Subject: Servo motors for college laboratories

We buy teaching equipment for the country's technical colleges by public tender. We need a flat hollow-shaft servo motor, with its drive electronics inside, for turntables, camera heads and single robot joints. We expect to order 500 a year. Later years aren't promised, so tooling must pay for itself within the first 500. Our ceiling is 420 euros each.

It should give 4 N m continuously at 130 rpm, 10 N m for a second, and about 250 rpm unloaded. It carries 4 kg in any position, with the centre of mass up to 60 mm off the axis and 80 mm in front of the face. It turns endlessly, without play, and students must be able to turn it by hand with the power off. It must know its angle at switch-on, to 0.01° or finer.

Please stay within 135 mm diameter, 52 mm length and 2.1 kg, with a clear 34 mm passage for cables. The rooms are dry but dusty, 10 to 35 °C. On our aluminium frames, no outside surface may pass 65 °C at rated torque.

Our load plates have a 41 mm spigot, 1.5 mm high, and eight M5 screws on a 55 mm circle that enter 6 mm. Our frames are flat plates, so nothing may stand out behind the motor, and its cables must leave sideways. Seen from behind, counter-clockwise from the cable outlet, six M5 screws sit at 30° and every 60° on a 110 mm circle. Two 4 mm dowels sit on the same circle at 45° and 195°. Screws and dowels enter 5 mm.

The benches supply 24 V DC ±5 % and talk CAN. Their stop button opens a 24 V loop, which must cut the drive power without relying on software. College technicians must be able to change the electronics without taking the rotor out.

The designer's answer:

**What the load asks for**

With a level axis, 4 kg at 60 mm takes 4 × 9.81 × 0.06 = 2.4 N m of the rated 4 N m. With the output facing down, the load and about 0.57 kg of rotor pull on the bearings with 45 N. On a tilted axis the load's 80 mm overhang and its 60 mm offset add up, which is the worst case for the bearings.

**1. No gear**

A small motor with a gear would need less copper. A gear with no play that can still be turned by hand, built round a 34 mm passage, is a costly item under a 420 euro ceiling. I drive the output directly and buy the torque with diameter.

**2. Magnets outside, coils inside**

The core is 20 mm deep radially, from its 70 mm bore to its 110 mm outside. With the rotor inside, and even at the full 135 mm, a 2.5 mm wall and that depth leave a gap radius of 67.5 − 2.5 − 20 = 45 mm. With the rotor outside, the gap lies at 55 mm and the motor is only 120 mm across. For the same torque the inner rotor needs 55/45 times the current, and so 1.5 times the heat.

**3. Forty-two poles on thirty-six teeth**

- One coil per tooth keeps the end turns short. The pairing spreads the magnets' detent over 252 small steps a turn, which suits turning by hand.
- The steel sleeve is 2.5 mm thick. With an estimated 0.9 T under a 6.5 mm magnet, it carries 0.9 × 3.25 / 2.5 = 1.2 T. With 24 poles, each pole would bring 1.75 times the flux, about 2 T, and the sleeve would have to grow.
- Each phase has 12 coils of 16 turns. With an estimated 1.05 T fundamental in the gap, torque is 1.5 × 2 × 192 × 0.933 × 1.05 × 0.0249 × 0.055 = 0.77 N m per ampere of phase amplitude. So 4 N m takes 5.2 A and 10 N m about 13 A.
- The same constant gives 0.515 V per rad/s. The bridge's 24/√3 = 13.9 V then allows about 257 rpm.
- A phase is 13.5 m of 0.85 mm wire, 0.41 Ω. At 5.2 A the heat is 1.5 × 27 × 0.41 = 17 W with cold copper, and 21 W at 80 °C.

**4. Bearings within the core's bore**

Two bearings and the space between them take 21 mm. Behind the core they would push the length past 52 mm, so they sit in a tube that also carries the core.

- The 38 mm bore and a 3.5 mm shaft wall lead to the standard 45 × 58 × 7 size. A crossed-roller bearing would be stiffer, but it works against the price.
- The bearing centres are 14 mm apart. At the worst tilt, the load puts 39 × √(109² + 60²) / 14 = 347 N on the front bearing, and up to 39 × √(95² + 60²) / 14 = 313 N on the rear one. Bearings of this size carry thousands of newtons at rest.
- A wave spring preloads the pair with 110 N. That exceeds the 45 N of a hanging load, so the rotor stays seated facing down.
- The spring can act only if the rear inner ring slides during assembly. The shaft is held to 44.97 to 44.99 mm there.
- The rear inner ring is then bonded to the shaft too, with the spring pushing it while the compound sets. Left loose, its play of up to 0.030 mm over 14 mm would let the bell tilt by 0.12° when an overhung load reverses. At the tight end of the fit, a shaft 30 K warmer would grow 0.016 mm more than the ring and could grip it.

**5. Heat goes out through the base**

The core is glued on the base's tube, and the base bolts to the frame. The motor has about 0.04 m² of surface. At 10 W/m²K, about 22 W of warm copper and core loss in free air would mean 55 K over a 35 °C room, or 90 °C. At 65 °C the surface sheds 12 W. The frame must therefore take at least the other 10 W and the bridge's loss, which is why the core sits on the fixed, bolted part.

**6. Knowing the angle round an open bore**

A sensor on the axis would block the passage. A magnetic ring with 64 and 63 pole pairs sits on a hub behind the rear bearing, and a 19-bit reader under the circuit board faces it across 0.4 mm. An optical disc would suffer from the dust.

**7. Electronics that come out from behind**

- One ring-shaped board lies on four lugs and a narrow ledge, held by two dowels and four screws. A gate open to its edge lets it pass the motor's leads.
- Each phase has two leads and two pins of 6.5 A, together the 13 A peak.
- The leads lie in a bow on the board and end in a plug. Their splices are potted in a bush on the core, so a pull doesn't reach the winding.
- A silicone pad takes the bridge's heat into the base floor.
- Power and signal sockets stand in a 36° notch in the rim. The bench cables leave there, and the load's own cables use the bore.
- The stop loop switches off the bridge supply through a transistor and puts the gate driver to sleep. The controller can read the loop but can't override it.

**8. Dust without friction**

Contact seals would drag on the hand-turned rotor. A lip of the base reaches 1.5 mm into the sleeve with 0.5 mm of radial gap, and the bearings have shields.

**Making 500 a year**

- *Cap and base:* 6061-T6, turned from bar, then milled and anodised. A casting tool would have to be repaid in one year, and the seats would need turning anyway. In steel these pieces would add about 0.7 kg and miss the mass limit.
- *Sleeve:* S355 tube, turned, because it carries the flux.
- *Laminations:* 71 a motor make 35,500 a year, from the one stamping die.
- *Insulators and slot liners:* cut from PET film, with no die.
- *Encoder hub:* turned, with bore and ring seat in one chucking so that the ring runs true.
- *Lead bush:* sintered PA12, with no mould to pay for.
- *Rear cover:* laser-cut 5052 sheet.
- *Driver board:* four-layer FR4, with its parts placed and reflowed.
- *Heat pad:* cut from silicone sheet.
- *Bought:* magnets, bearings, spring, retaining ring, encoder parts, wire, splices, thermistor, connectors, pins and screws.

**Putting it together**

1. Press the board's dowels into the base and fit the bearings.
2. Bond the core, line the slots, fit the thermistor and wind each phase in one run. Join the star point, pot the lead splices and varnish.
3. Pass the plugs through the floor and glue the core on the tube.
4. Press the sleeve on the cap and glue in the magnets with alternating poles.
5. Lower the bell, held back against the magnets. The shaft is through the front bearing 1.35 mm before they reach the core.
6. Fit spring, hub, key and retaining ring while the compound on the shaft is still wet, so that the spring pushes the rear inner ring as it sets. Then fit the encoder ring.
7. Fit pad, board, screws, plugs and cover, and calibrate the angle.

To change the board, a technician takes the motor off its frame, then removes the cover, the plugs and four screws. The rotor stays in place. The new board must be calibrated.

**Check against the request**

The model below still lacks the change that I ask for under the trade-offs. No motor may go to a college before it is in.

- *Diameter, length, passage:* met, at 120 of 135 mm, 46.5 of 52 mm, and 38 mm for the 34 mm asked.
- *Mass:* met by estimate, 1.7 to 1.85 kg of 2.1 kg.
- *4 N m at 130 rpm, 10 N m for a second, 250 rpm:* not shown yet, and to be tested. At 130 rpm the motor needs 13.6 × 0.515 + 5.2 × 0.51 = 9.7 V of 13.2 V, before inductance, but the winding's temperature has to be worked out. Peak and free speed have almost no margin on an estimated field: 13 A gives 10.0 N m, and at 22.8 V the free speed falls to about 245 rpm. The field has to be computed with saturation, and turns and core length set by it.
- *4 kg load:* met for torque, 2.4 of 4 N m, and for bearing load, 347 N of about 5,000 N at rest. Tilt is to be tested.
- *Endless, turned by hand:* the first is met, the second not shown. There is no gear, no friction brake and no wire of the motor's own across the joint, but the detent torque has still to be computed and measured. With the phases shorted, a slow turn at 1 rad/s takes about 1 N m.
- *Without play:* met in rotation. In tilt, compound fills the rear ring's gap of up to 0.030 mm, so the 0.12° of a loose ring falls away. Whether the preload lasts is to be tested on a warm motor.
- *Angle at switch-on, 0.01°:* the resolution is 0.0007°. Accuracy is to be tested after calibration.
- *Load plate, frame, side outlet:* met. The recess is 2 mm deep for the 1.5 mm spigot, and the output threads 6.5 mm for 6 mm. On the frame side, threads of 6 mm and dowel holes of 5.5 mm take the 5 mm. The cover lies 0.18 mm below the rear face.
- *24 V, CAN, stop loop:* planned in outline, to be tested once the circuit is designed. Protection from an unbalanced load that swings down after a stop is missed.
- *65 °C:* not shown. What a frame takes has to be worked out from its size, which the buyer must be asked for, and then tested on a frame.
- *Dust:* to be tested. The labyrinth is not a seal, and the connector notch is open to the board, which needs a protective coating that isn't specified yet.
- *Changing the electronics:* met, as the rotor stays in. Calibration at a college is to be tested.
- *420 euros, tooling repaid within 500:* not costed. Pieces, die and assembly have to be quoted before release. Bar stock, a single stamping die, standard bearings and insulation cut without a die serve it.

**Trade-offs I accept, and one that needs a change**

- Bonding the rear inner ring fixes the preload, because the spring can no longer make up for warmth or wear. The preload has to be worked out from the growth of shaft, base and rings, and tested on a warm motor.
- An unbalanced load swings down when the power goes. So that it can't strike a hand at full swing, transistors on the driver board must short the three phases when the stop loop opens or the 24 V fails, and a stored charge must keep them on until the load is down. The choice of transistors, the circuit that switches them and the size of the charge have still to be worked out. A relay wouldn't fit the 2.3 mm under the cover. The drag of 1.5 × 0.515² / 0.41 = 0.97 N m per rad/s lets 2.4 N m sink at only about 2.5 rad/s with cold copper, or 3.1 rad/s at 80 °C, and a hand can still turn the rotor slowly. Once the charge is spent, a load lifted by hand and let go falls freely. That hazard stays open: the short must hold without a charge, or the buyer must be asked whether every load can be balanced. The sinking speed, and the current and the jolt of a stop from full speed, have to be tested. Without inductance that current would be 13.9 / 0.41 = 34 A, above the pins' 13 A, so it must be worked out first.
- The bench plugs end inside the rim and need tweezers to free them.
- The bearings are bonded, so replacing them is a job for the works.

design.py (build123d, millimetres) builds the pieces and their assembly, and ends with product, the parts list, where each made piece names the folder of its shop programs. Part 1 of 2:

FILE: design.py
"""Hollow-shaft direct-drive servo motor: 36 slots, 42 poles, 24 V, with encoder and driver in its base.

The pieces are drawn about the z axis. z = 0 is the output face, z grows toward the mounting face,
and the connector notch lies toward +x.
"""
from math import asin, cos, degrees, radians, sin, tan

from build123d import *


# Outside
OD = 120
LENGTH = 46.5
BORE = 38
RIM = 2
RIM_CHAMFER = 0.6
SLEEVE_LENGTH = 34
RUNNING_GAP = 0.5
EDGE = 0.3
LEAD_IN = 0.5
RECESS_D, RECESS_DEPTH = 41, 2
OUTPUT_PCD, OUTPUT_HOLES = 55, 8
NOTCH_SPAN, NOTCH_DEPTH, NOTCH_ROUND = 36, 4.2, 1
BASE_ROLL = 2
BASE_Z = RIM + SLEEVE_LENGTH + RUNNING_GAP

# Tapped holes, ISO metric coarse: diameter, pitch, countersink
M5 = (5, 0.8, 5.6)
M2_5 = (2.5, 0.45, 2.8)
M2 = (2, 0.4, 2.3)
DRILL_POINT = 140
RUN_OUT = 2  # pitches of plain hole under a blind thread
OUTPUT_THREAD = 6.5
MOUNT_PCD, MOUNT_HOLES, MOUNT_THREAD = 110, 6, 6
LOCATOR_D, LOCATOR_DEPTH, LOCATOR_ANGLES = 4, 5.5, (45, 195)  # H7, for the frame's two ISO 2338 dowels, which centre the motor one way round
LOCATOR_DRILL, LOCATOR_RUN_OUT = 3.8, 1
LOCATOR_TIP = LOCATOR_DEPTH + LOCATOR_RUN_OUT + LOCATOR_DRILL / 2 / tan(radians(DRILL_POINT / 2))

# Stator
SLOTS = 36
STATOR_D, STATOR_BORE = 110, 70
SHEET, SHEETS = 0.35, 71  # a sheet more or less evens out the strip's thickness
STACK = SHEET * SHEETS
STACK_Z = 7
YOKE_R, SHOE_R = 42, 53.2
TOOTH, SLOT_OPENING, SHOE_TIP, SLOT_FILLET = 4, 2, 0.9, 0.4
KEY_D, KEY_DEPTH, KEY_PLAY = 11, 1.2, 0.1
INSULATOR, INSULATOR_BORE = 0.5, 73
LINER, LINER_CUFF, LINER_TOE = 0.19, 0.3, 0.2  # polyester film; it stands proud of both insulators, and ends this far short of the slot's opening
STACK_END = STACK_Z + STACK
STACK_MIDDLE = STACK_Z + STACK / 2
YOKE_Z = STACK_END + INSULATOR
LINER_LENGTH = STACK + 2 * (INSULATOR + LINER_CUFF)

# Winding: one uncut wire a phase
WIRE, WIRE_PITCH, WIRE_BEND = 0.9, 0.95, 1.4  # over the enamel of 0.85 mm copper
INNER_TURNS, OUTER_TURNS, COIL_R = 11, 5, 42.7
SEQUENCE = "UuvVWwuUVvwW"  # a small letter: that tooth is wound the other way round
PHASES, FIRST_TOOTH = "UVW", 4
EXIT_R, EXIT_Y, NEAR_ENTRY_R, FAR_ENTRY_R = 40.5, 1.5, 39.5, 38  # crossovers, at the front
CROSS_RAMP, CROSS_DROP = 3.2, {1: (0.5, 1), -1: (0.25, 2)}  # by the coil's hand: where along a long crossover it drops, and by how many layers
TAIL_R, TAIL_LIFT = 38, 0.6  # the wires' starts, at the rear
STAR_ANGLE, STAR_RADII, STAR_SIZE = -20, (40, 39, 38), (4, 5, 1.8)  # their ends, and the splice that joins them
NTC_TOOTH, NTC_R, NTC_SIZE, NTC_PITCH = 5, 42.5, (7, 2.4, 0.8), 0.8
INNER_LAYER = TOOTH / 2 + LINER + WIRE / 2
LOW_END = LINER_LENGTH / 2 + WIRE_BEND
HIGH_END = LOW_END + WIRE_PITCH

# Leads: the thermistor's, then two a phase from the splices, side by side in a bush on the stator
LEAD_R, LEAD_STEP, PHASE_LEAD, NTC_LEAD = 39.4, 6, 1.3, 0.6
SPLICE_D, SPLICE_Z, SPLICE_LENGTH, SPLICE_GRIP = 3, 34.5, 5, 4
BUSH_WIDTH, BUSH_END, BUSH_PLAY, BUSH_FOOT, NTC_WAY, POCKET_PLAY = 5.4, 40, 0.3, 1, 2, 0.1
LEAD_SWING, LEAD_LANE, LANE_FROM, LANE_END = 40, 4.2, 18, 100  # how each pair leaves its splice for its lane, and where the lanes turn in to the plug
LANES = {"U": -1, "W": 0, "V": 1}  # from the bore outward
NTC_LANE_R, NTC_LANE_ANGLE = 30.5, 42

# Rotor
POLES = 42
AIR_GAP = 0.5
SLEEVE_BORE, SLEEVE_PRESS = 115, 0.1  # at -20 C the aluminium spigot has shrunk by half of the press
MAGNET_LENGTH, MAGNET_WIDTH, MAGNET_PLAY = 25, 6.5, 0.1
MAGNET_Z = 7
GLUE_LINE = 0.03
FINGER, SPIGOT_BORE = 2, 111.4
WEB = 2.3
BOSS_D, BOSS_Z = 66, 10

# Bearings 6809 (ISO 15), back to back. All four rings are bonded; a wave spring pushes the rear inner ring while its compound sets
BEARING_BORE, BEARING_D, BEARING_WIDTH = 45, 58, 7
INNER_RING_D, OUTER_RING_BORE, SHIELD_STEP = 49, 54, 0.4
INNER_SHOULDER_D, OUTER_SHOULDER_D = 48.5, 55
FRONT_BEARING_Z, BEARING_SPACE = 11.5, 7
STAND_OUT = 0.15  # the preload draws the front inner ring this far to the rear, by the bearing's play and its rings' mean undersize. The shaft's shoulder allows for it, and so keeps the encoder's gap
SEAT_D = BEARING_D + 0.03  # with room for retaining compound
SHAFT_D = BEARING_BORE - 0.03
SHAFT_BAND = (0, 0.02)
SPRING_BORE, SPRING_D, SPRING_STRIP, SPRING_WAVES, SPRING_GAP = 45.4, 49.4, 0.6, 4, 4
SPRING_FREE, SPRING_HEIGHT, SPRING_BITE = 3.4, 1.5, 0.1  # 58 N/mm: 110 N of preload, within 15 N whatever the bearings' play
SHOULDER_Z = FRONT_BEARING_Z + STAND_OUT
REAR_BEARING_Z = FRONT_BEARING_Z + BEARING_WIDTH + BEARING_SPACE
SPRING_Z = REAR_BEARING_Z + BEARING_WIDTH
HUB_Z = SPRING_Z + SPRING_HEIGHT

# Shaft end, hub and encoder
# The shaft keeps its diameter to the end: it is through the front bearing 1.35 mm before the magnets reach the core
SHAFT_END, SHAFT_LEAD_IN = LENGTH - RUNNING_GAP, 1
RING_BORE, RING_D, RING_THICK, RING_BACK = 50, 64.5, 1.6, 0.6
HUB_FLANGE = 4
HUB_LENGTH = HUB_FLANGE + RING_THICK
HUB_KEY_D, HUB_KEY_LENGTH, HUB_KEYWAY = 3, 5, 3.2
CLIP_BORE, CLIP_D, CLIP_THICK, CLIP_GAP, GROOVE_WIDTH = 43.6, 48.2, 0.8, 3, 0.9
CLIP_Z = HUB_Z + HUB_LENGTH
GROOVE_Z = CLIP_Z + CLIP_THICK - GROOVE_WIDTH
HUB_KEY_Z = GROOVE_Z - HUB_KEY_LENGTH
READER_R, READER_SIZE, READER_THICK = 28.75, 5, 0.9

# Base
TUBE_Z = 11
STOP_D, UNDERCUT, UNDERCUT_WIDTH = 72, 0.25, 2
LIP_D, LIP_BORE, LIP_Z, FLOOR_Z = 114, 111, 34.5, 36.4
HUB_ROOM_D, HUB_ROOM_Z = 66, 33.2
BOARD_ROOM_D, LEDGE_D, LUG_D = 99, 96, 84
LUGS, LUG_WIDTH, LUG_CUTTER = 4, 15, 9.525
BOARD_SCREW_R, DOWEL_D, DOWEL_LENGTH, DOWEL_PRESS, DOWEL_OFFSET = 45.5, 2.5, 6, 0.02, 5.5
BED_D, BED_ROUND = 117, 3  # for the board's tongue, behind a lip in the notch's floor
LEAD_SLOT = BUSH_WIDTH + 2 * BUSH_PLAY

# Driver board, pad and cover
BOARD_D, BOARD_BORE, BOARD_THICK, BOARD_TOP = 98, 47, 1.6, 42.5
BOARD_HOLE, BOARD_DOWEL_HOLE, BOARD_ROUND = 2.9, 2.7, 1.5
GATE_R, GATE_WIDTH = 35.2, 19.5  # open to the edge, so that the board goes down beside the motor's leads
PAD_THICK, PAD_GAP, PAD_RADII, PAD_FROM, PAD_SPAN = 1.5, 1.2, (33.5, 47), 148, 64
COVER_D, COVER_THICK, COVER_SEAT, COVER_PLAY = 101, 1.52, 1.7, 0.25
EAR_R, EAR_WIDTH, COVER_HOLE, COVER_SINK, COVER_THREAD = 54, 8, 2.4, 4.5, 4.4
EAR_ANGLES = (60, 120, 240, 292)  # uneven: the cover fits neither turned nor inside out
BOARD_PLAY = (BOARD_ROOM_D - BOARD_D) / 2
BOARD_Z = BOARD_TOP - BOARD_THICK
FLOOR_END = BOARD_Z - PAD_GAP
COVER_Z = LENGTH - COVER_SEAT

# Molex Pico-Lock side-entry connectors: pitch, back and front from the land pattern's origin, width beside the pins
POWER_SERIES, SIGNAL_SERIES = (2, 3.4, 4.2, 6), (1.5, 2.8, 3.3, 5.2)
SOCKET_HEIGHT, SOCKET_WALL, SOCKET_SKIN, PLUG_DEPTH, PLUG_GRIP, LATCH = 2, 0.8, 0.2, 4.5, 2, 0.4
LEAD_Z = BOARD_TOP + SOCKET_HEIGHT / 2
MOUTH_X, SOCKET_Y = 55.2, 8  # the machine's plugs end just inside the rim: on a mounted motor they are pushed home, and freed with tweezers
# Series, pins, x, y and the way that the mouth faces
SOCKETS = {
    "Power": (POWER_SERIES, 4, MOUTH_X - POWER_SERIES[2], SOCKET_Y, 0),
    "Signal": (SIGNAL_SERIES, 6, MOUTH_X - SIGNAL_SERIES[2], -SOCKET_Y, 0),
    "Phase": (POWER_SERIES, 6, -23.5, 23.5, 45),
    "Thermistor": (SIGNAL_SERIES, 2, 27.5, 9.5, 105),
}

OUTPUT_ANGLES = [(k + 0.5) * 360 / OUTPUT_HOLES for k in range(OUTPUT_HOLES)]
MOUNT_ANGLES = [(k + 0.5) * 360 / MOUNT_HOLES for k in range(MOUNT_HOLES)]
LUG_ANGLES = [(k + 0.5) * 360 / LUGS for k in range(LUGS)]
DOWEL_ANGLES = [LUG_ANGLES[0] - DOWEL_OFFSET, LUG_ANGLES[2] + DOWEL_OFFSET]
TOOTH_ANGLES = [(k + 0.5) * 360 / SLOTS for k in range(SLOTS)]
POLE_ANGLES = [k * 360 / POLES for k in range(POLES)]
LEAD_FROM, LEAD_SPAN = TOOTH_ANGLES[NTC_TOOTH], len(PHASES) * LEAD_STEP
SPLICE_ANGLES = {phase: LEAD_FROM + (k + 1) * LEAD_STEP for k, phase in enumerate(PHASES)}
KEY_R = STATOR_BORE / 2 - KEY_DEPTH + KEY_D / 2
BAY_R = (LEDGE_D - LUG_CUTTER) / 2
BAY_START = degrees(asin((LUG_WIDTH + LUG_CUTTER) / 2 / BAY_R))

# Turned outlines: diameter, z and, where an edge is broken, its chamfer
CAP_BORE = [(RECESS_D, 0, LEAD_IN), (RECESS_D, RECESS_DEPTH), (BORE, RECESS_DEPTH, EDGE), (BORE, SHAFT_END, LEAD_IN)]
CAP_GROOVE = [(SHAFT_D, GROOVE_Z + GROOVE_WIDTH), (CLIP_BORE, GROOVE_Z + GROOVE_WIDTH), (CLIP_BORE, GROOVE_Z), (SHAFT_D, GROOVE_Z)]
CAP_SHAFT = [
    (SHAFT_D, SHAFT_END, SHAFT_LEAD_IN), *CAP_GROOVE, (SHAFT_D, SHOULDER_Z), (INNER_SHOULDER_D, SHOULDER_Z),
    (INNER_SHOULDER_D, BOSS_Z), (BOSS_D, BOSS_Z, LEAD_IN),
]
CAP_WEB = [(BOSS_D, WEB), (SPIGOT_BORE, WEB), (SPIGOT_BORE, MAGNET_Z + FINGER)]
CAP_RIM = [(SLEEVE_BORE + SLEEVE_PRESS, MAGNET_Z + FINGER, LEAD_IN), (SLEEVE_BORE + SLEEVE_PRESS, RIM), (OD, RIM), (OD, 0, RIM_CHAMFER)]

SLEEVE_OUTSIDE = [(OD, SLEEVE_LENGTH, EDGE), (OD, 0, EDGE)]
SLEEVE_INSIDE = [(SLEEVE_BORE, 0, EDGE), (SLEEVE_BORE, SLEEVE_LENGTH, EDGE)]

TUBE_D = STATOR_BORE - 2 * GLUE_LINE
BASE_TUBE = [
    (TUBE_D, TUBE_Z, LEAD_IN), (TUBE_D, STACK_END - UNDERCUT_WIDTH), (TUBE_D - 2 * UNDERCUT, STACK_END - UNDERCUT_WIDTH / 2),
    (TUBE_D - 2 * UNDERCUT, STACK_END), (STOP_D, STACK_END, EDGE),
]
BASE_FLOOR = [(STOP_D, FLOOR_Z), (LIP_BORE, FLOOR_Z), (LIP_BORE, LIP_Z)]
BASE_RIM = [(LIP_D, LIP_Z, EDGE), (LIP_D, BASE_Z), (OD, BASE_Z, EDGE), (OD, LENGTH, EDGE)]
BASE_REAR = [
    (COVER_D + 2 * COVER_PLAY, LENGTH, EDGE), (COVER_D + 2 * COVER_PLAY, COVER_Z), (BOARD_ROOM_D, COVER_Z, EDGE), (BOARD_ROOM_D, BOARD_Z),
    (LUG_D, BOARD_Z), (LUG_D, FLOOR_END), (HUB_ROOM_D, FLOOR_END, LEAD_IN), (HUB_ROOM_D, HUB_ROOM_Z),
]
BASE_SEATS = [
    (SEAT_D, HUB_ROOM_Z, LEAD_IN), (SEAT_D, REAR_BEARING_Z), (OUTER_SHOULDER_D, REAR_BEARING_Z),
    (OUTER_SHOULDER_D, FRONT_BEARING_Z + BEARING_WIDTH), (SEAT_D, FRONT_BEARING_Z + BEARING_WIDTH), (SEAT_D, TUBE_Z, LEAD_IN),
]

HUB_OUTSIDE = [(RING_BORE - 2 * GLUE_LINE, HUB_LENGTH, EDGE), (RING_BORE - 2 * GLUE_LINE, HUB_FLANGE), (RING_D, HUB_FLANGE, EDGE), (RING_D, 0, EDGE)]
HUB_INSIDE = [(BEARING_BORE, 0, EDGE), (BEARING_BORE, HUB_LENGTH, EDGE)]


def polar(r, angle):
    return r * cos(radians(angle)), r * sin(radians(angle))


def chamfered(corners):
    """A closed turned outline as (radius, z) points, with its chamfers cut."""
    points, plain = [], [Vector(c[0] / 2, c[1]) for c in corners]
    for k, corner in enumerate(corners):
        here, beside = plain[k], (plain[k - 1], plain[(k + 1) % len(plain)])
        points += [here + (other - here).normalized() * corner[2] for other in beside] if len(corner) > 2 else [here]
    return [(p.X, p.Y) for p in points]


def half_section(corners):
    with BuildSketch(Plane.XZ) as section:
        with BuildLine():
            Polyline(chamfered(corners), close=True)
        make_face()
    return section.sketch


def ring_section(bore, outside, width, chamfer):
    return half_section([(bore, 0, chamfer), (outside, 0, chamfer), (outside, width, chamfer), (bore, width, chamfer)])


def drill_depth(thread, depth):
    """To the tip of the tap drill, for a blind thread of that depth."""
    d, pitch, _ = thread
    return depth + RUN_OUT * pitch + (d - pitch) / 2 / tan(radians(DRILL_POINT / 2))


def blind_thread(thread, depth):
    """What countersink, tap drill and tap take out of a face at z = 0, downward."""
    d, pitch, sink = thread
    with BuildPart() as hole:
        revolve(half_section([
            (0, 0), (sink, 0), (d, (d - sink) / 2), (d, -depth), (d - pitch, -depth),
            (d - pitch, -depth - RUN_OUT * pitch), (0, -drill_depth(thread, depth)),
        ]), Axis.Z)
    return hole.part


def arc_slot(r, start, span, width):
    with BuildSketch() as slot:
        with BuildLine(mode=Mode.PRIVATE):
            path = CenterArc((0, 0), r, start, span)
        SlotArc(path, width)
    return slot.sketch


def make_rotor_cap():
    output_hole = blind_thread(M5, OUTPUT_THREAD)
    with BuildPart() as cap:
        revolve(half_section(CAP_BORE + CAP_SHAFT + CAP_WEB + CAP_RIM), Axis.Z)
        # The fingers that stay between these slots space the magnets and carry their torque
        with BuildSketch(Plane.XY.offset(MAGNET_Z)):
            with PolarLocations(SLEEVE_BORE / 2, POLES):
                Rectangle(MAGNET_WIDTH, MAGNET_WIDTH + MAGNET_PLAY)
        extrude(amount=FINGER, mode=Mode.SUBTRACT)
        # Half of the way for the hub's round key
        with BuildSketch(Plane.XY.offset(HUB_KEY_Z)):
            with Locations((BEARING_BORE / 2, 0)):
                Circle(HUB_KEYWAY / 2)
        extrude(amount=SHAFT_END - HUB_KEY_Z, mode=Mode.SUBTRACT)
        with Locations([Location((*polar(OUTPUT_PCD / 2, a), 0), (180, 0, 0)) for a in OUTPUT_ANGLES]):
            add(output_hole, mode=Mode.SUBTRACT)
    return cap.part


def make_rotor_sleeve():
    with BuildPart() as sleeve:
        revolve(half_section(SLEEVE_OUTSIDE + SLEEVE_INSIDE), Axis.Z)
    return sleeve.part


def make_magnet():
    with BuildPart() as magnet:
        with BuildSketch():
            Circle(SLEEVE_BORE / 2 - GLUE_LINE)
            Circle(STATOR_D / 2 + AIR_GAP, mode=Mode.SUBTRACT)
            Rectangle(OD, MAGNET_WIDTH, align=(Align.MIN, Align.CENTER), mode=Mode.INTERSECT)
        extrude(amount=MAGNET_LENGTH)
    return magnet.part


def notch_wall():
    """One radial wall of the notch: its inner end, and the start and end of the round that blends it into the outside."""
    centre_r = OD / 2 - NOTCH_ROUND
    lead = degrees(asin(NOTCH_ROUND / centre_r))
    return [polar(LUG_D / 2, NOTCH_SPAN / 2), polar(centre_r * cos(radians(lead)), NOTCH_SPAN / 2), polar(OD / 2, NOTCH_SPAN / 2 + lead)]


def tongue(play):
    """The bed in the notch's floor, or what lies in it with that play."""
    with BuildSketch() as sector:
        Circle(BED_D / 2)
        Circle(LUG_D / 2, mode=Mode.SUBTRACT)
        Polygon((0, 0), polar(OD, -NOTCH_SPAN / 2), polar(OD, NOTCH_SPAN / 2), align=None, mode=Mode.INTERSECT)
        fillet(sector.vertices().filter_by(lambda v: v.X > BOARD_D / 2 and abs(v.Y) > 1), BED_ROUND)
        if play:
            offset(amount=-play)
    return sector.sketch


def locator_hole():
    """Reamed to its depth, over the drill's own run-out."""
    with BuildPart() as hole:
        revolve(half_section([
            (0, 0), (LOCATOR_D + 2 * EDGE, 0), (LOCATOR_D, -EDGE), (LOCATOR_D, -LOCATOR_DEPTH), (LOCATOR_DRILL, -LOCATOR_DEPTH),
            (LOCATOR_DRILL, -LOCATOR_DEPTH - LOCATOR_RUN_OUT), (0, -LOCATOR_TIP),
        ]), Axis.Z)
    return hole.part


def make_base():
    mount_hole, cover_hole, locator, bed = blind_thread(M5, MOUNT_THREAD), blind_thread(M2, COVER_THREAD), locator_hole(), tongue(0)
    bays = [arc_slot(BAY_R, a + BAY_START, 360 / LUGS - 2 * BAY_START, LUG_CUTTER) for a in LUG_ANGLES]
    lead_slot = arc_slot(LEAD_R, LEAD_FROM, LEAD_SPAN, LEAD_SLOT)
    with BuildPart() as base:
        revolve(half_section(BASE_TUBE + BASE_FLOOR + BASE_RIM + BASE_REAR + BASE_SEATS), Axis.Z)
        # Connector notch
        with BuildSketch(Plane.XY.offset(LENGTH - NOTCH_DEPTH)):
            inner, start, end = notch_wall()
            with BuildLine():
                Polyline((inner[0], 0), inner, start)
                RadiusArc(start, end, -NOTCH_ROUND)
                Polyline(end, (OD, end[1]), (OD, 0))
                mirror(about=Plane.XZ)
            make_face()
        extrude(amount=NOTCH_DEPTH, mode=Mode.SUBTRACT)
        # Bed for the board's tongue
        with BuildSketch(Plane.XY.offset(FLOOR_END)):
            add(bed)
        extrude(amount=LENGTH - FLOOR_END, mode=Mode.SUBTRACT)
        # Bays that leave four lugs under the board, and the slot for the motor's leads
        with BuildSketch(Plane.XY.offset(FLOOR_END)):
            add(bays)
        extrude(amount=PAD_GAP, mode=Mode.SUBTRACT)
        with BuildSketch(Plane.XY.offset(FLOOR_Z)):
            add(lead_slot)
        extrude(amount=BOARD_Z - FLOOR_Z, mode=Mode.SUBTRACT)
        # Pockets for the cover's ears
        with BuildSketch(Plane.XY.offset(COVER_Z)):
            with Locations([Rot(Z=a) for a in EAR_ANGLES]):
                SlotCenterPoint((EAR_R - EAR_WIDTH / 2, 0), (EAR_R, 0), EAR_WIDTH + 2 * COVER_PLAY)
        extrude(amount=COVER_SEAT, mode=Mode.SUBTRACT)
        # Round keyway for the stator
        with BuildSketch(Plane.XY.offset(TUBE_Z)):
            with Locations((KEY_R, 0)):
                Circle(KEY_D / 2)
        extrude(amount=STACK_END - TUBE_Z, mode=Mode.SUBTRACT)
        # Locating, mounting, cover, board and dowel holes
        with Locations([(*polar(MOUNT_PCD / 2, a), LENGTH) for a in LOCATOR_ANGLES]):
            add(locator, mode=Mode.SUBTRACT)
        with Locations([(*polar(MOUNT_PCD / 2, a), LENGTH) for a in MOUNT_ANGLES]):
            add(mount_hole, mode=Mode.SUBTRACT)
        with Locations([(*polar(EAR_R, a), COVER_Z) for a in EAR_ANGLES]):
            add(cover_hole, mode=Mode.SUBTRACT)
        with Locations([(*polar(BOARD_SCREW_R, a), BOARD_Z) for a in LUG_ANGLES]):
            CounterSinkHole(M2_5[0] / 2, M2_5[2] / 2, counter_sink_angle=90)
        with Locations([(*polar(BOARD_SCREW_R, a), BOARD_Z) for a in DOWEL_ANGLES]):
            CounterSinkHole((DOWEL_D - DOWEL_PRESS) / 2, DOWEL_D / 2 + EDGE, counter_sink_angle=90)
    return base.part


def slot_outline():
    """The corners of a slot on the +x axis, from outside round to outside."""
    flank = [Vector(r, -TOOTH / 2).rotate(Axis.Z, 180 / SLOTS) for r in (SHOE_R, YOKE_R)]
    side = [(STATOR_D / 2 + 1, SLOT_OPENING / 2), (STATOR_D / 2 - SHOE_TIP, SLOT_OPENING / 2), *[(p.X, p.Y) for p in flank]]
    return side + [(x, -y) for x, y in reversed(side)]


def toothed_disc(bore):
    with BuildSketch() as slot:
        Polygon(*slot_outline(), align=None)
        fillet(slot.vertices().sort_by(Axis.X)[:4], SLOT_FILLET)
    with BuildSketch() as disc:
        Circle(STATOR_D / 2)
        with PolarLocations(0, SLOTS):
            add(slot.sketch, mode=Mode.SUBTRACT)
        Circle(bore / 2, mode=Mode.SUBTRACT)
    return disc.sketch


def make_lamination():
    disc = toothed_disc(STATOR_BORE)
    with BuildPart() as lamination:
        with BuildSketch():
            with Locations((KEY_R, 0)):
                Circle(KEY_D / 2 - KEY_PLAY)
            Circle(INSULATOR_BORE / 2, mode=Mode.INTERSECT)
            add(disc)
        extrude(amount=SHEET)
    return lamination.part


def make_end_insulator():
    with BuildPart() as insulator:
        extrude(toothed_disc(INSULATOR_BORE), INSULATOR)
    return insulator.part


def liner_corners():
    """Round the slot's wall, from under one shoe to under the other."""
    _, tip, shoe, root = (Vector(p) for p in slot_outline()[:4])
    side = [tip + (shoe - tip).normalized() * LINER_TOE, shoe, root]
    return side + [Vector(p.X, -p.Y) for p in reversed(side)]


def make_slot_liner():
    with BuildPart() as liner:
        with BuildSketch():
            with BuildLine():
                FilletPolyline(*liner_corners(), radius=SLOT_FILLET)
                offset(amount=LINER, side=Side.LEFT)
            make_face()
        extrude(amount=LINER_LENGTH / 2, both=True)
    return liner.part


def on_tooth(tooth, x, y, z):
    """x along that tooth, y across it, z from the middle of the stack."""
    return Vector(x, y, z).rotate(Axis.Z, TOOTH_ANGLES[tooth])


def hand(tooth):
    return 1 if SEQUENCE[(tooth - FIRST_TOOTH) % len(SEQUENCE)].isupper() else -1


def flank(tooth, k):
    """Where the wire passes through a slot for the k-th time, outward in the inner layer and back in the outer. Even passes run to the rear."""
    turned = 2 * INNER_TURNS - 1
    half = INNER_LAYER + WIRE_PITCH * (k > turned)
    return COIL_R + (turned - abs(k - turned)) * WIRE_PITCH / 2, hand(tooth) * (-1) ** k * half


def end_turns(tooth, first, last):
    """The corners of one coil between those passes, each with its bend radius."""
    corners = []
    for k in range(first, last):
        z = (-1) ** k * (HIGH_END if k + 1 >= 2 * INNER_TURNS else LOW_END)
        corners += [(on_tooth(tooth, *flank(tooth, n), z), WIRE_BEND + WIRE_PITCH * (n >= 2 * INNER_TURNS)) for n in (k, k + 1)]
    return corners


def crossover(tooth, last, following):
    """From a coil's last pass to the next coil's first. It leaves high and arrives low, and so passes over and under the other phases."""
    near = (following - tooth) % SLOTS == 1
    (x0, y0), (x1, y1) = flank(tooth, last), flank(following, 0)
    leave = on_tooth(tooth, EXIT_R, -hand(tooth) * EXIT_Y, -HIGH_END)
    arrive = on_tooth(following, NEAR_ENTRY_R if near else FAR_ENTRY_R, y1, -HIGH_END)
    ramp, down = (arrive - leave).normalized() * CROSS_RAMP, Vector(0, 0, WIRE_PITCH)
    if near:
        between = [arrive] if hand(tooth) > 0 else [leave + ramp + down, arrive + down]
    else:
        share, layers = CROSS_DROP[hand(tooth)]
        top = leave + (arrive - leave) * share
        between = [top, top + ramp + down * layers, arrive + down * layers]
    return [on_tooth(tooth, x0, y0, -HIGH_END), leave, *between, on_tooth(following, x1, y1, -LOW_END)]


def start_tail(phase, tooth):
    """From the phase's splice over the yoke to its first coil."""
    floor, splice = YOKE_Z + TAIL_LIFT - STACK_MIDDLE, polar(LEAD_R, SPLICE_ANGLES[phase])
    x, y = flank(tooth, 1)
    far = [on_tooth(tooth, TAIL_R, 0, floor)] if abs(TOOTH_ANGLES[tooth] - SPLICE_ANGLES[phase]) > LEAD_STEP else []
    return [Vector(*splice, SPLICE_Z + SPLICE_GRIP - STACK_MIDDLE), Vector(*splice, floor), *far, on_tooth(tooth, x, y, LOW_END)]


def end_tail(phase, tooth, last):
    """From the last coil along the yoke, inside the earlier phases' ends, into the star point."""
    k, z = PHASES.index(phase), YOKE_Z + STAR_SIZE[2] / 2 - STACK_MIDDLE
    lane = [on_tooth(tooth - 2 * n, STAR_RADII[k], 0, z if n else HIGH_END) for n in range(k + 1)]
    star = [Vector(STAR_RADII[k], y, z).rotate(Axis.Z, STAR_ANGLE) for y in (STAR_SIZE[1] * 0.7, STAR_SIZE[1] / 2 - SPLICE_GRIP)]
    return [on_tooth(tooth, *flank(tooth, last), HIGH_END), *lane, *star]


def winding_path(phase):
    """A phase from its splice to the star point, as straights (start, end) and bends (start, middle, end).

    Both ends lie at the rear and the crossovers at the front, so the first coil has half a turn less and the last half a turn more.
    """
    teeth = [(FIRST_TOOTH + k) % SLOTS for k in range(SLOTS) if SEQUENCE[k % len(SEQUENCE)].upper() == phase]
    last = 2 * (INNER_TURNS + OUTER_TURNS) - 1
    corners = [(p, WIRE_BEND) for p in start_tail(phase, teeth[0])]
    for tooth, following in zip(teeth, teeth[1:]):
        corners += end_turns(tooth, int(tooth == teeth[0]), last) + [(p, WIRE_BEND) for p in crossover(tooth, last, following)]
    corners += end_turns(teeth[-1], 0, last + 1) + [(p, WIRE_BEND) for p in end_tail(phase, teeth[-1], last + 1)]
    bends = []
    for (before, _), (corner, radius), (after, _) in zip(corners, corners[1:], corners[2:]):
        way_in, way_out = (corner - before).normalized(), (after - corner).normalized()
        half = radians(way_in.get_angle(way_out)) / 2
        middle = corner + (way_out - way_in).normalized() * radius * (1 / cos(half) - 1)
        bends.append((corner - way_in * radius * tan(half), middle, corner + way_out * radius * tan(half)))
    stops = [corners[0][0], *[p for bend in bends for p in (bend[0], bend[2])], corners[-1][0]]
    return list(zip(stops[0::2], stops[1::2])), bends


def make_winding(phase):
    straights, bends = winding_path(phase)
    lines, arcs = [Edge.make_line(*straight) for straight in straights], [Edge.make_three_point_arc(*bend) for bend in bends]
    path = Wire([edge for pair in zip(lines, arcs) for edge in pair] + lines[-1:])
    with BuildPart() as winding:
        with BuildSketch(Plane(straights[0][0], z_dir=(0, 0, -1))):
            Circle(WIRE / 2)
        sweep(path=path, clean=False)
    return winding.part


def make_lead_splice():
    """Filled with solder: the winding's start goes in at the bottom, and the cores of two leads at the top."""
    with BuildPart() as splice:
        Cylinder(SPLICE_D / 2, SPLICE_LENGTH, align=(Align.CENTER, Align.CENTER, Align.MIN))
        Cylinder(WIRE_PITCH / 2, SPLICE_GRIP, align=(Align.CENTER, Align.CENTER, Align.MIN), mode=Mode.SUBTRACT)
    return splice.part


def make_star_splice():
    with BuildPart() as splice:
        Box(*STAR_SIZE, align=(Align.CENTER, Align.CENTER, Align.MIN))
        with BuildSketch(Plane.XZ.offset(-STAR_SIZE[1] / 2)):
            with Locations([(r - STAR_RADII[1], STAR_SIZE[2] / 2) for r in STAR_RADII]):
                Circle(WIRE_PITCH / 2)
        extrude(amount=SPLICE_GRIP, mode=Mode.SUBTRACT)
    return splice.part


def make_thermistor():
    with BuildPart() as thermistor:
        Box(*NTC_SIZE, align=(Align.MIN, Align.CENTER, Align.MIN))
    return thermistor.part


def make_inner_ring():
    with BuildPart() as ring:
        revolve(ring_section(BEARING_BORE, INNER_RING_D, BEARING_WIDTH, EDGE), Axis.Z)
    return ring.part


def make_outer_ring():
    """With the balls and both shields."""
    near, far, shield_bore = SHIELD_STEP, BEARING_WIDTH - SHIELD_STEP, INNER_RING_D + 0.1
    with BuildPart() as ring:
        revolve(half_section([
            (OUTER_RING_BORE, 0), (BEARING_D, 0, EDGE), (BEARING_D, BEARING_WIDTH, EDGE), (OUTER_RING_BORE, BEARING_WIDTH),
            (OUTER_RING_BORE, far), (shield_bore, far), (shield_bore, near), (OUTER_RING_BORE, near),
        ]), Axis.Z)
    return ring.part


def make_wave_spring():
    swing, steps = (SPRING_HEIGHT - SPRING_STRIP) / 2 + SPRING_BITE, 12 * SPRING_WAVES
    angles = [SPRING_GAP / 2 + (360 - SPRING_GAP) * k / steps for k in range(steps + 1)]
    with BuildPart() as spring:
        with BuildLine(mode=Mode.PRIVATE):
            rims = [Spline([(*polar(d / 2, a), swing * sin(radians(SPRING_WAVES * a)) - SPRING_STRIP / 2) for a in angles]) for d in (SPRING_BORE, SPRING_D)]
        extrude(Face.make_surface_from_curves(*rims), SPRING_STRIP, dir=(0, 0, 1))
    return spring.part


def make_encoder_hub():
    # It sits on the diameter that the bearings sit on, and the spring holds it against the retaining ring
    with BuildPart() as hub:
        revolve(half_section(HUB_OUTSIDE + HUB_INSIDE), Axis.Z)
        with BuildSketch():
            with Locations((BEARING_BORE / 2, 0)):
                Circle(HUB_KEYWAY / 2)
        extrude(amount=HUB_LENGTH, mode=Mode.SUBTRACT)
    return hub.part


def make_retaining_ring():
    with BuildPart() as ring:
        with BuildSketch():
            Circle(CLIP_D / 2)
            Circle(CLIP_BORE / 2, mode=Mode.SUBTRACT)
            Rectangle(CLIP_D, CLIP_GAP, align=(Align.MAX, Align.CENTER), mode=Mode.SUBTRACT)
        extrude(amount=CLIP_THICK)
    return ring.part


def make_encoder_ring():
    """A steel carrier, and on it the magnetised tracks."""
    with BuildPart() as ring:
        revolve(half_section([
            (RING_BORE, 0, EDGE), (RING_D, 0), (RING_D, RING_BACK), (RING_D - 2 * EDGE, RING_BACK), (RING_D - 2 * EDGE, RING_THICK), (RING_BORE, RING_THICK),
        ]), Axis.Z)
    return ring.part


def make_encoder_reader():
    with BuildPart() as reader:
        Box(READER_SIZE, READER_SIZE, READER_THICK, align=(Align.CENTER, Align.CENTER, Align.MAX))
    return reader.part


def make_lead_bush():
    # It stands on the stator and reaches through the base's floor. The splices are potted in it, so no pull on a lead reaches the winding
    body, side = arc_slot(LEAD_R, LEAD_FROM, LEAD_SPAN, BUSH_WIDTH), (BUSH_WIDTH - BUSH_FOOT) / 2
    feet = [arc_slot(LEAD_R - side, LEAD_FROM + LEAD_STEP, LEAD_SPAN - LEAD_STEP, BUSH_FOOT), arc_slot(LEAD_R + side - EDGE, LEAD_FROM + LEAD_STEP / 2, LEAD_STEP, BUSH_FOOT)]
    with BuildPart() as bush:
        with BuildSketch(Plane.XY.offset(SPLICE_Z)):
            add(body)
            with Locations([polar(LEAD_R, a) for a in SPLICE_ANGLES.values()]):
                Circle(SPLICE_D / 2 + POCKET_PLAY, mode=Mode.SUBTRACT)
            with Locations(polar(LEAD_R, LEAD_FROM)):
                Circle(NTC_WAY / 2, mode=Mode.SUBTRACT)
        extrude(amount=BUSH_END - SPLICE_Z)
        chamfer(bush.faces().sort_by(Axis.Z)[-1].outer_wire().edges(), EDGE)
        with BuildSketch(Plane.XY.offset(YOKE_Z)):
            add(feet)
        extrude(amount=SPLICE_Z - YOKE_Z)
    return bush.part


def make_thermal_pad():
    with BuildPart() as pad:
        with BuildSketch() as sector:
            Circle(PAD_RADII[1])
            Circle(PAD_RADII[0], mode=Mode.SUBTRACT)
            Polygon((0, 0), polar(OD, PAD_FROM), polar(OD, PAD_FROM + PAD_SPAN), align=None, mode=Mode.INTERSECT)
            fillet(sector.vertices(), LUG_CUTTER / 2)
        extrude(amount=PAD_THICK)
    return pad.part


def make_driver_board():
    socket_tongue = tongue(BOARD_PLAY)
    with BuildPart() as board:
        with BuildSketch() as outline:
            Circle(BOARD_D / 2)
            add(socket_tongue)
            with Locations(Rot(Z=LEAD_FROM + LEAD_SPAN / 2) * Pos(GATE_R, 0)):
                Rectangle(BOARD_D / 2, GATE_WIDTH, align=(Align.MIN, Align.CENTER), mode=Mode.SUBTRACT)
            fillet(outline.vertices().filter_by(lambda v: Vector(v).length < BOARD_D / 2 + BOARD_PLAY), BOARD_ROUND)
            Circle(BOARD_BORE / 2, mode=Mode.SUBTRACT)
            with Locations([polar(BOARD_SCREW_R, a) for a in LUG_ANGLES]):
                Circle(BOARD_HOLE / 2, mode=Mode.SUBTRACT)
            with Locations([polar(BOARD_SCREW_R, a) for a in DOWEL_ANGLES]):
                Circle(BOARD_DOWEL_HOLE / 2, mode=Mode.SUBTRACT)
        extrude(amount=BOARD_THICK)
    return board.part


def make_socket(series, pins):
    """The mouth faces +x. A rib off the middle of the pocket lets the plug in one way only; the windows take its barbs."""
    pitch, back, front, beside = series
    width = (pins - 1) * pitch + beside
    with BuildPart() as socket:
        with Locations((front, 0, 0)):
            Box(back + front, width, SOCKET_HEIGHT, align=(Align.MAX, Align.CENTER, Align.MIN))
        with Locations((front, 0, SOCKET_HEIGHT / 2)):
            Box(PLUG_DEPTH, width - 2 * SOCKET_WALL, SOCKET_HEIGHT - 2 * SOCKET_SKIN, align=(Align.MAX, Align.CENTER, Align.CENTER), mode=Mode.SUBTRACT)
        with Locations((front - PLUG_DEPTH / 3, 0, SOCKET_HEIGHT / 2)):
            Box(PLUG_DEPTH / 3, width, SOCKET_HEIGHT / 2 + SOCKET_SKIN, align=(Align.MAX, Align.CENTER, Align.CENTER), mode=Mode.SUBTRACT)
        with Locations((front, pitch / 2, SOCKET_SKIN)):
            Box(PLUG_DEPTH, LATCH, SOCKET_SKIN, align=(Align.MAX, Align.CENTER, Align.MIN))
    return socket.part


def make_plug(series, pins):
    """In the socket's coordinates, latched. A springy arm on each side carries a barb."""
    pitch, _, front, beside = series
    half, thick = ((pins - 1) * pitch + beside) / 2 - SOCKET_WALL, SOCKET_HEIGHT - 2 * SOCKET_SKIN
    nose, catch = front - PLUG_DEPTH, front - PLUG_DEPTH / 3
    with BuildPart() as plug:
        with Locations((nose, 0, SOCKET_SKIN)):
            Box(PLUG_DEPTH + PLUG_GRIP, 2 * half, thick, align=(Align.MIN, Align.CENTER, Align.MIN))
        with Locations([(nose + SOCKET_WALL, side * (half - 2 * LATCH), SOCKET_SKIN) for side in (1, -1)]):
            Box(PLUG_DEPTH + PLUG_GRIP, LATCH + SOCKET_SKIN / 2, thick, align=(Align.MIN, Align.CENTER, Align.MIN), mode=Mode.SUBTRACT)
        with BuildSketch(Plane.XY.offset(SOCKET_HEIGHT / 2)):
            Polygon((catch - 3 * LATCH, half), (catch, half), (catch, half + LATCH), align=None)
            mirror(about=Plane.XZ)
        extrude(amount=SOCKET_HEIGHT / 4, both=True)
        with Locations((nose, pitch / 2, SOCKET_SKIN)):
            Box(PLUG_DEPTH + PLUG_GRIP, LATCH + SOCKET_SKIN, SOCKET_SKIN * 1.5, align=(Align.MIN, Align.CENTER, Align.MIN), mode=Mode.SUBTRACT)
    return plug.part


def cover_sketch():
    with BuildSketch() as outline:
        Circle(COVER_D / 2)
        with Locations([Rot(Z=a) for a in EAR_ANGLES]):
            SlotCenterPoint((EAR_R - EAR_WIDTH / 2, 0), (EAR_R, 0), EAR_WIDTH)
        fillet(outline.vertices().filter_by(lambda v: abs(Vector(v).length - COVER_D / 2) < 0.01 and abs(v.Y) > 1), 1)
        Circle(BEARING_BORE / 2 + RUNNING_GAP, mode=Mode.SUBTRACT)
    return outline.sketch


def make_rear_cover():
    # It ends short of the latches of the two sockets in the notch
    with BuildPart() as cover:
        extrude(cover_sketch(), COVER_THICK)
        with Locations([(*polar(EAR_R, a), COVER_THICK) for a in EAR_ANGLES]):
            CounterSinkHole(COVER_HOLE / 2, COVER_SINK / 2, counter_sink_angle=90)
    return cover.part


def make_screw(head, socket, socket_depth):
    with BuildPart() as screw:
        revolve(half_section(head), Axis.Z)
        with BuildSketch(Plane.XY.offset(head[0][1])):
            RegularPolygon(socket / 2, 6, major_radius=False)
        extrude(amount=-socket_depth, mode=Mode.SUBTRACT)
    return screw.part


def make_board_screw():
    """ISO 7380 M2.5 x 6"""
    return make_screw([(0, 1.4), (1.9, 1.4), (3.4, 1), (4.3, 0.56), (4.7, 0.2), (4.7, 0), (2.5, 0), (2.5, -6, 0.3), (0, -6)], 1.5, 0.9)


def make_cover_screw():
    """ISO 10642 M2 x 5"""
    return make_screw([(0, 0), (4.48, 0), (2, -1.24), (2, -5, 0.2), (0, -5)], 1.3, 0.9)


def make_pin(d, length):
    """ISO 2338"""
    with BuildPart() as pin:
        Cylinder(d / 2, length, align=(Align.CENTER, Align.CENTER, Align.MIN))
        chamfer(pin.edges().filter_by(GeomType.CIRCLE), d / 10)
    return pin.part


def make_dowel():
    return make_pin(DOWEL_D, DOWEL_LENGTH)


def make_hub_key():
    return make_pin(HUB_KEY_D, HUB_KEY_LENGTH)


ROTOR = Location(Plane((0, 0, OD / 2), x_dir=(0, -1, 0), z_dir=(1, 0, 0)))
FIXED = ROTOR * Rot(Z=BASE_ROLL)


def socket_place(name):
    _, _, x, y, facing = SOCKETS[name]
    return Pos(x, y, BOARD_TOP) * Rot(Z=facing)


def on_base(point, way):
    """A point of a cable with its direction, from the base's coordinates."""
    here, ahead = ((FIXED * Pos(p)).position for p in (Vector(point), Vector(point) + Vector(way).normalized()))
    return ["base", [round(v, 3) for v in here], [round(v, 3) for v in ahead - here]]


def quarter_turn(start, way_in, way_out, radius):
    """Start, middle and end of a cable's bend, each with its direction."""
    return [(start + (way_in * sin(a) + way_out * (1 - cos(a))) * radius, way_in * cos(a) + way_out * sin(a)) for a in map(radians, (0, 45, 90))]


def lead(name, pin, d, finish, way):
    """A cable along that way, and on to a pin of a plug."""
    (pitch, _, front, _), pins, _, _, facing = SOCKETS[name]
    end = (socket_place(name) * Pos(front + PLUG_GRIP, (pin - (pins - 1) / 2) * pitch, SOCKET_HEIGHT / 2)).position
    return {"d": d, "finish": finish, "through": [on_base(*point) for point in [*way, (end, -Vector(polar(1, facing)))]]}


def over_board(r, angle, heading):
    return Vector(*polar(r, angle), LEAD_Z), Vector(polar(1, angle + heading))


def phase_lead(phase, pin, finish):
    """Up out of its splice, and in a bow round the board. The bow rises when the plug is drawn back, and lets it be held clear of the board."""
    angle, lane, side = SPLICE_ANGLES[phase], LANES[phase], (pin - 0.5) * (PHASE_LEAD + 0.1)
    heading, r = angle + 90 - lane * LEAD_SWING, LEAD_R + lane * LEAD_LANE + side
    start = Vector(*polar(LEAD_R, angle), SPLICE_Z + SPLICE_LENGTH) + Vector(polar(side, heading - 90))
    rise = quarter_turn(start, Vector(0, 0, 1), Vector(polar(1, heading)), LEAD_Z - start.Z)
    bow = [over_board(r, a, 90) for a in (angle + LANE_FROM, LANE_END)]
    return lead("Phase", 2 * (lane + 1) + pin, PHASE_LEAD, finish, rise + bow)


def thermistor_lead(pin):
    """From under the end turns up through the bush, then inward and round the board the other way."""
    outward, up, radius = Vector(polar(1, LEAD_FROM)), Vector(0, 0, 1), NTC_R - LEAD_R
    side = (0.5 - pin) * NTC_PITCH
    start = Vector(NTC_R, -side, YOKE_Z + NTC_SIZE[2] / 2).rotate(Axis.Z, LEAD_FROM)
    into_bush = quarter_turn(start, -outward, up, radius)
    out_of_bush = quarter_turn(Vector(into_bush[-1][0].X, into_bush[-1][0].Y, LEAD_Z - radius), up, -outward, radius)
    return lead("Thermistor", pin, NTC_LEAD, "white plastic", [*into_bush, *out_of_bush, over_board(NTC_LANE_R + side, NTC_LANE_ANGLE, -95)])

if __name__ == "__main__":
    lamination, insulator, liner, magnet = make_lamination(), make_end_insulator(), make_slot_liner(), make_magnet()
    inner_ring, outer_ring, lead_splice = make_inner_ring(), make_outer_ring(), make_lead_splice()
    board_screw, cover_screw, dowel = make_board_screw(), make_cover_screw(), make_dowel()
    ntc_place = Rot(Z=TOOTH_ANGLES[NTC_TOOTH]) * Pos(NTC_R, 0, YOKE_Z)

    assembly = Compound(children=[
        FIXED * make_base(),  # Base-1
        *[FIXED * Pos(Z=STACK_Z + k * SHEET) * lamination for k in range(SHEETS)],  # Lamination
        *[FIXED * Pos(Z=z) * insulator for z in (STACK_Z - INSULATOR, STACK_END)],  # End insulator
        *[FIXED * Rot(Z=a - 180 / SLOTS) * Pos(Z=STACK_MIDDLE) * liner for a in TOOTH_ANGLES],  # Slot liner
        FIXED * Pos(Z=STACK_MIDDLE) * make_winding("U"),  # Winding U-1
        FIXED * Pos(Z=STACK_MIDDLE) * make_winding("V"),  # Winding V-1
        FIXED * Pos(Z=STACK_MIDDLE) * make_winding("W"),  # Winding W-1
        *[FIXED * Pos(*polar(LEAD_R, a), SPLICE_Z) * lead_splice for a in SPLICE_ANGLES.values()],  # Lead splice
        FIXED * Rot(Z=STAR_ANGLE) * Pos(STAR_RADII[1], 0, YOKE_Z) * make_star_splice(),  # Star splice-1
        FIXED * ntc_place * make_thermistor(),  # Thermistor-1
        *[FIXED * Pos(Z=z) * outer_ring for z in (FRONT_BEARING_Z, REAR_BEARING_Z)],  # Bearing outer ring
        *[ROTOR * Pos(Z=z) * inner_ring for z in (SHOULDER_Z, REAR_BEARING_Z)],  # Bearing inner ring
        ROTOR * make_rotor_cap(),  # Rotor cap-1
        ROTOR * Pos(Z=RIM) * make_rotor_sleeve(),  # Rotor sleeve-1
        *[ROTOR * Rot(Z=a) * Pos(Z=MAGNET_Z) * magnet for a in POLE_ANGLES[0::2]],  # North magnet
        *[ROTOR * Rot(Z=a) * Pos(Z=MAGNET_Z) * magnet for a in POLE_ANGLES[1::2]],  # South magnet
        ROTOR * Pos(Z=SPRING_Z + SPRING_HEIGHT / 2) * make_wave_spring(),  # Wave spring-1
        ROTOR * Pos(Z=HUB_Z) * make_encoder_hub(),  # Encoder hub-1
        ROTOR * Pos(BEARING_BORE / 2, 0, HUB_KEY_Z) * make_hub_key(),  # Hub key-1
        ROTOR * Pos(Z=CLIP_Z) * make_retaining_ring(),  # Retaining ring-1
        ROTOR * Pos(Z=HUB_Z + HUB_FLANGE) * make_encoder_ring(),  # Encoder ring-1
        FIXED * make_lead_bush(),  # Lead bush-1
        FIXED * Pos(Z=FLOOR_END) * make_thermal_pad(),  # Thermal pad-1
        *[FIXED * Pos(*polar(BOARD_SCREW_R, a), BOARD_TOP - DOWEL_LENGTH) * dowel for a in DOWEL_ANGLES],  # Dowel
        FIXED * Pos(Z=BOARD_Z) * make_driver_board(),  # Driver board-1
        FIXED * Pos(READER_R, 0, BOARD_Z) * make_encoder_reader(),  # Encoder reader-1
        FIXED * socket_place("Power") * make_socket(*SOCKETS["Power"][:2]),  # Power socket-1
        FIXED * socket_place("Signal") * make_socket(*SOCKETS["Signal"][:2]),  # Signal socket-1
        FIXED * socket_place("Phase") * make_socket(*SOCKETS["Phase"][:2]),  # Phase socket-1
        FIXED * socket_place("Thermistor") * make_socket(*SOCKETS["Thermistor"][:2]),  # Thermistor socket-1
        FIXED * socket_place("Phase") * make_plug(*SOCKETS["Phase"][:2]),  # Phase plug-1
        FIXED * socket_place("Thermistor") * make_plug(*SOCKETS["Thermistor"][:2]),  # Thermistor plug-1
        *[FIXED * Pos(*polar(BOARD_SCREW_R, a), BOARD_TOP) * board_screw for a in LUG_ANGLES],  # Board screw
        FIXED * Pos(Z=COVER_Z) * make_rear_cover(),  # Rear cover-1
        *[FIXED * Pos(*polar(EAR_R, a), COVER_Z + COVER_THICK) * cover_screw for a in EAR_ANGLES],  # Cover screw
    ])

    def copies(name, count):
        return [f"{name}-{k + 1}" for k in range(count)]

    def put(names, way, travel):
        return {"put": names, "from": way, "travel": travel}

    def drawn_back(angle, travel, lift):
        """Across the axis toward that angle of the base, then to the rear."""
        return [[0, *[-v for v in polar(travel, angle + BASE_ROLL)]], [lift, 0, 0]]

    FRONT, REAR = [-1, 0, 0], [1, 0, 0]
    PAYLOAD = 4
    laminations, liners = copies("Lamination", SHEETS), copies("Slot liner", SLOTS)
    windings, splices = [f"Winding {phase}-1" for phase in PHASES], copies("Lead splice", len(PHASES))
    magnets = copies("North magnet", POLES // 2) + copies("South magnet", POLES // 2)
    sockets = [f"{name} socket-1" for name in SOCKETS]
    BEARING = "ball bearing 6809-ZZ P5 C3, 45 x 58 x 7"

    product = {
        "name": "Hollow-shaft direct-drive servo motor, 120 mm",
        "yearly": 500,
        "pieces": {
            "Rotor cap": {"folder": "rotor_cap", "material": "aluminium 6061-T6", "finish": "black anodised"},
            "Rotor sleeve": {"folder": "rotor_sleeve", "material": "structural steel S355", "finish": "black paint"},
            "Base": {"folder": "base", "material": "aluminium 6061-T6", "finish": "black anodised"},
            # The strip comes with a self-bonding, insulating varnish on both sides
            "Lamination": {"folder": "lamination", "material": "electrical steel M270-35A", "finish": "steel"},
            "End insulator": {"folder": "end_insulator", "material": "PET", "finish": "green plastic"},
            "Slot liner": {"folder": "slot_liner", "material": "PET", "finish": "white plastic"},
            "Encoder hub": {"folder": "encoder_hub", "material": "aluminium 6061-T6", "finish": "black anodised"},
            "Lead bush": {"folder": "lead_bush", "material": "PA12", "finish": "black plastic"},
            "Thermal pad": {"folder": "thermal_pad", "material": "silicone", "finish": "grey rubber"},  # soft, filled and self-adhesive, 3 W/m K
            "Driver board": {"folder": "driver_board", "material": "FR4", "finish": "green plastic"},
            "Rear cover": {"folder": "rear_cover", "material": "aluminium 5052-H32", "finish": "black anodised"},
            # The wire comes off the reel and is wound on the lined stack, through the slot openings: a coil formed beforehand wouldn't pass the tooth's shoe
            **{f"Winding {phase}": {"bought": "enamelled copper wire 0.85, IEC 60317-13 grade 1, 13.5 m", "material": "copper", "finish": "copper", "grams": 69} for phase in PHASES},
            "North magnet": {"bought": "arc magnet NdFeB N45H 25 x 6.5 x 2, north inward", "finish": "nickel", "grams": 2.4},
            "South magnet": {"bought": "arc magnet NdFeB N45H 25 x 6.5 x 2, south inward", "finish": "nickel", "grams": 2.4},
            "Bearing outer ring": {"bought": BEARING, "material": "bearing steel 100Cr6", "finish": "steel", "grams": 26},
            "Bearing inner ring": {"bought": BEARING, "material": "bearing steel 100Cr6", "finish": "steel", "grams": 14},
            "Wave spring": {"bought": f"wave spring {SPRING_BORE} x {SPRING_D} x {SPRING_STRIP}, {SPRING_WAVES} waves, free height {SPRING_FREE}, 110 N at {SPRING_HEIGHT}",
                            "material": "spring steel", "finish": "steel", "grams": 1.4, "flexible": True},
            "Retaining ring": {"bought": f"retaining ring, light snap ring for a {BEARING_BORE} shaft, groove {CLIP_BORE} x {GROOVE_WIDTH}",
                               "material": "spring steel", "finish": "blackened steel", "grams": 2, "flexible": True},
            "Hub key": {"bought": "ISO2338 3x5"},
            "Lead splice": {"bought": "solder ferrule 3 x 5, tinned copper, 20 A", "material": "copper", "finish": "tin", "grams": 0.3},
            "Star splice": {"bought": "solder splice in a heat-shrink cap, 20 A", "material": "copper", "finish": "black plastic", "grams": 0.2},
            "Encoder ring": {"bought": "magnetic encoder ring 64.5 x 50, nonius tracks of 64 and 63 pole pairs", "finish": "dark brown plastic", "grams": 11},
            "Encoder reader": {"bought": "encoder chip iC-MU150 DFN16, 5 V, 19 bit", "finish": "black plastic", "grams": 0.1},
            "Thermistor": {"bought": "film thermistor NTC 10 k", "finish": "orange plastic", "grams": 0.1},
            "Power socket": {"bought": "socket Molex Pico-Lock 205338-0004, 2 x 6.5 A a pole", "finish": "black plastic", "grams": 0.3},
            "Signal socket": {"bought": "socket Molex Pico-Lock 504050-0691", "finish": "black plastic", "grams": 0.3},
            "Phase socket": {"bought": "socket Molex Pico-Lock 205338-0006, 2 x 6.5 A a phase", "finish": "black plastic", "grams": 0.4},
            "Thermistor socket": {"bought": "socket Molex Pico-Lock 504050-0291", "finish": "black plastic", "grams": 0.2},
            "Phase plug": {"bought": "plug Molex Pico-Lock 205341, 6 pins, 2 x 6.5 A a phase", "material": "PA6", "finish": "white plastic", "grams": 0.4},
            "Thermistor plug": {"bought": "plug Molex Pico-Lock 504051, 2 pins", "material": "PA6", "finish": "white plastic", "grams": 0.1},
            "Dowel": {"bought": "ISO2338 2.5x6"},
            # Both kinds of screw have a locking patch on the thread
            "Board screw": {"bought": "ISO7380 M2.5x6"},
            "Cover screw": {"bought": "ISO10642 M2x5", "finish": "blackened steel"},
        },
        "bodies": {
            "base": ["Base-1"],
            "rotor": ["Rotor cap-1", "Rotor sleeve-1", *magnets, *copies("Bearing inner ring", 2),
                      "Wave spring-1", "Encoder hub-1", "Hub key-1", "Retaining ring-1", "Encoder ring-1"],
        },
        "joins": [
            ["Rotor sleeve-1", "Rotor cap-1", "press"],  # with retaining compound
            # Retaining compound for 175 C, which lets go at 250 C
            *[[name, "Base-1", "glue"] for name in copies("Bearing outer ring", 2)],
            *[[name, "Rotor cap-1", "glue"] for name in (*copies("Bearing inner ring", 2), "Encoder hub-1", "Hub key-1")],
            *[[name, "Rotor sleeve-1", "glue"] for name in magnets],
            ["Encoder ring-1", "Encoder hub-1", "glue"],
            *[[a, b, "glue"] for a, b in zip(laminations, laminations[1:])],
            *[[name, "Base-1", "glue"] for k, name in enumerate(laminations) if TUBE_Z + LEAD_IN < STACK_Z + k * SHEET < STACK_END - UNDERCUT_WIDTH],
            ["End insulator-1", laminations[0], "glue"],
            ["End insulator-2", laminations[-1], "glue"],
            ["Thermistor-1", "End insulator-2", "glue"],  # under the end turns of its coil
            ["Thermal pad-1", "Base-1", "glue"],
            # The wound stator is dipped and baked; the varnish holds each liner and coil all round
            *[[name, "End insulator-2", "glue"] for name in liners],
            *[[name, liners[FIRST_TOOTH + 2 * k + 1], "glue"] for k, name in enumerate(windings)],
            *[[name, splice, "solder"] for name, own in zip(windings, splices) for splice in (own, "Star splice-1")],
            *[[name, "Lead bush-1", "glue"] for name in splices],
            *[[name, "End insulator-2", "glue"] for name in ("Lead bush-1", "Star splice-1")],
            *[[name, "Base-1", "press"] for name in copies("Dowel", 2)],
            *[[name, "Driver board-1", "solder"] for name in sockets + ["Encoder reader-1"]],
            ["Phase plug-1", "Phase socket-1", "snap"],
            ["Thermistor plug-1", "Thermistor socket-1", "snap"],
        ],
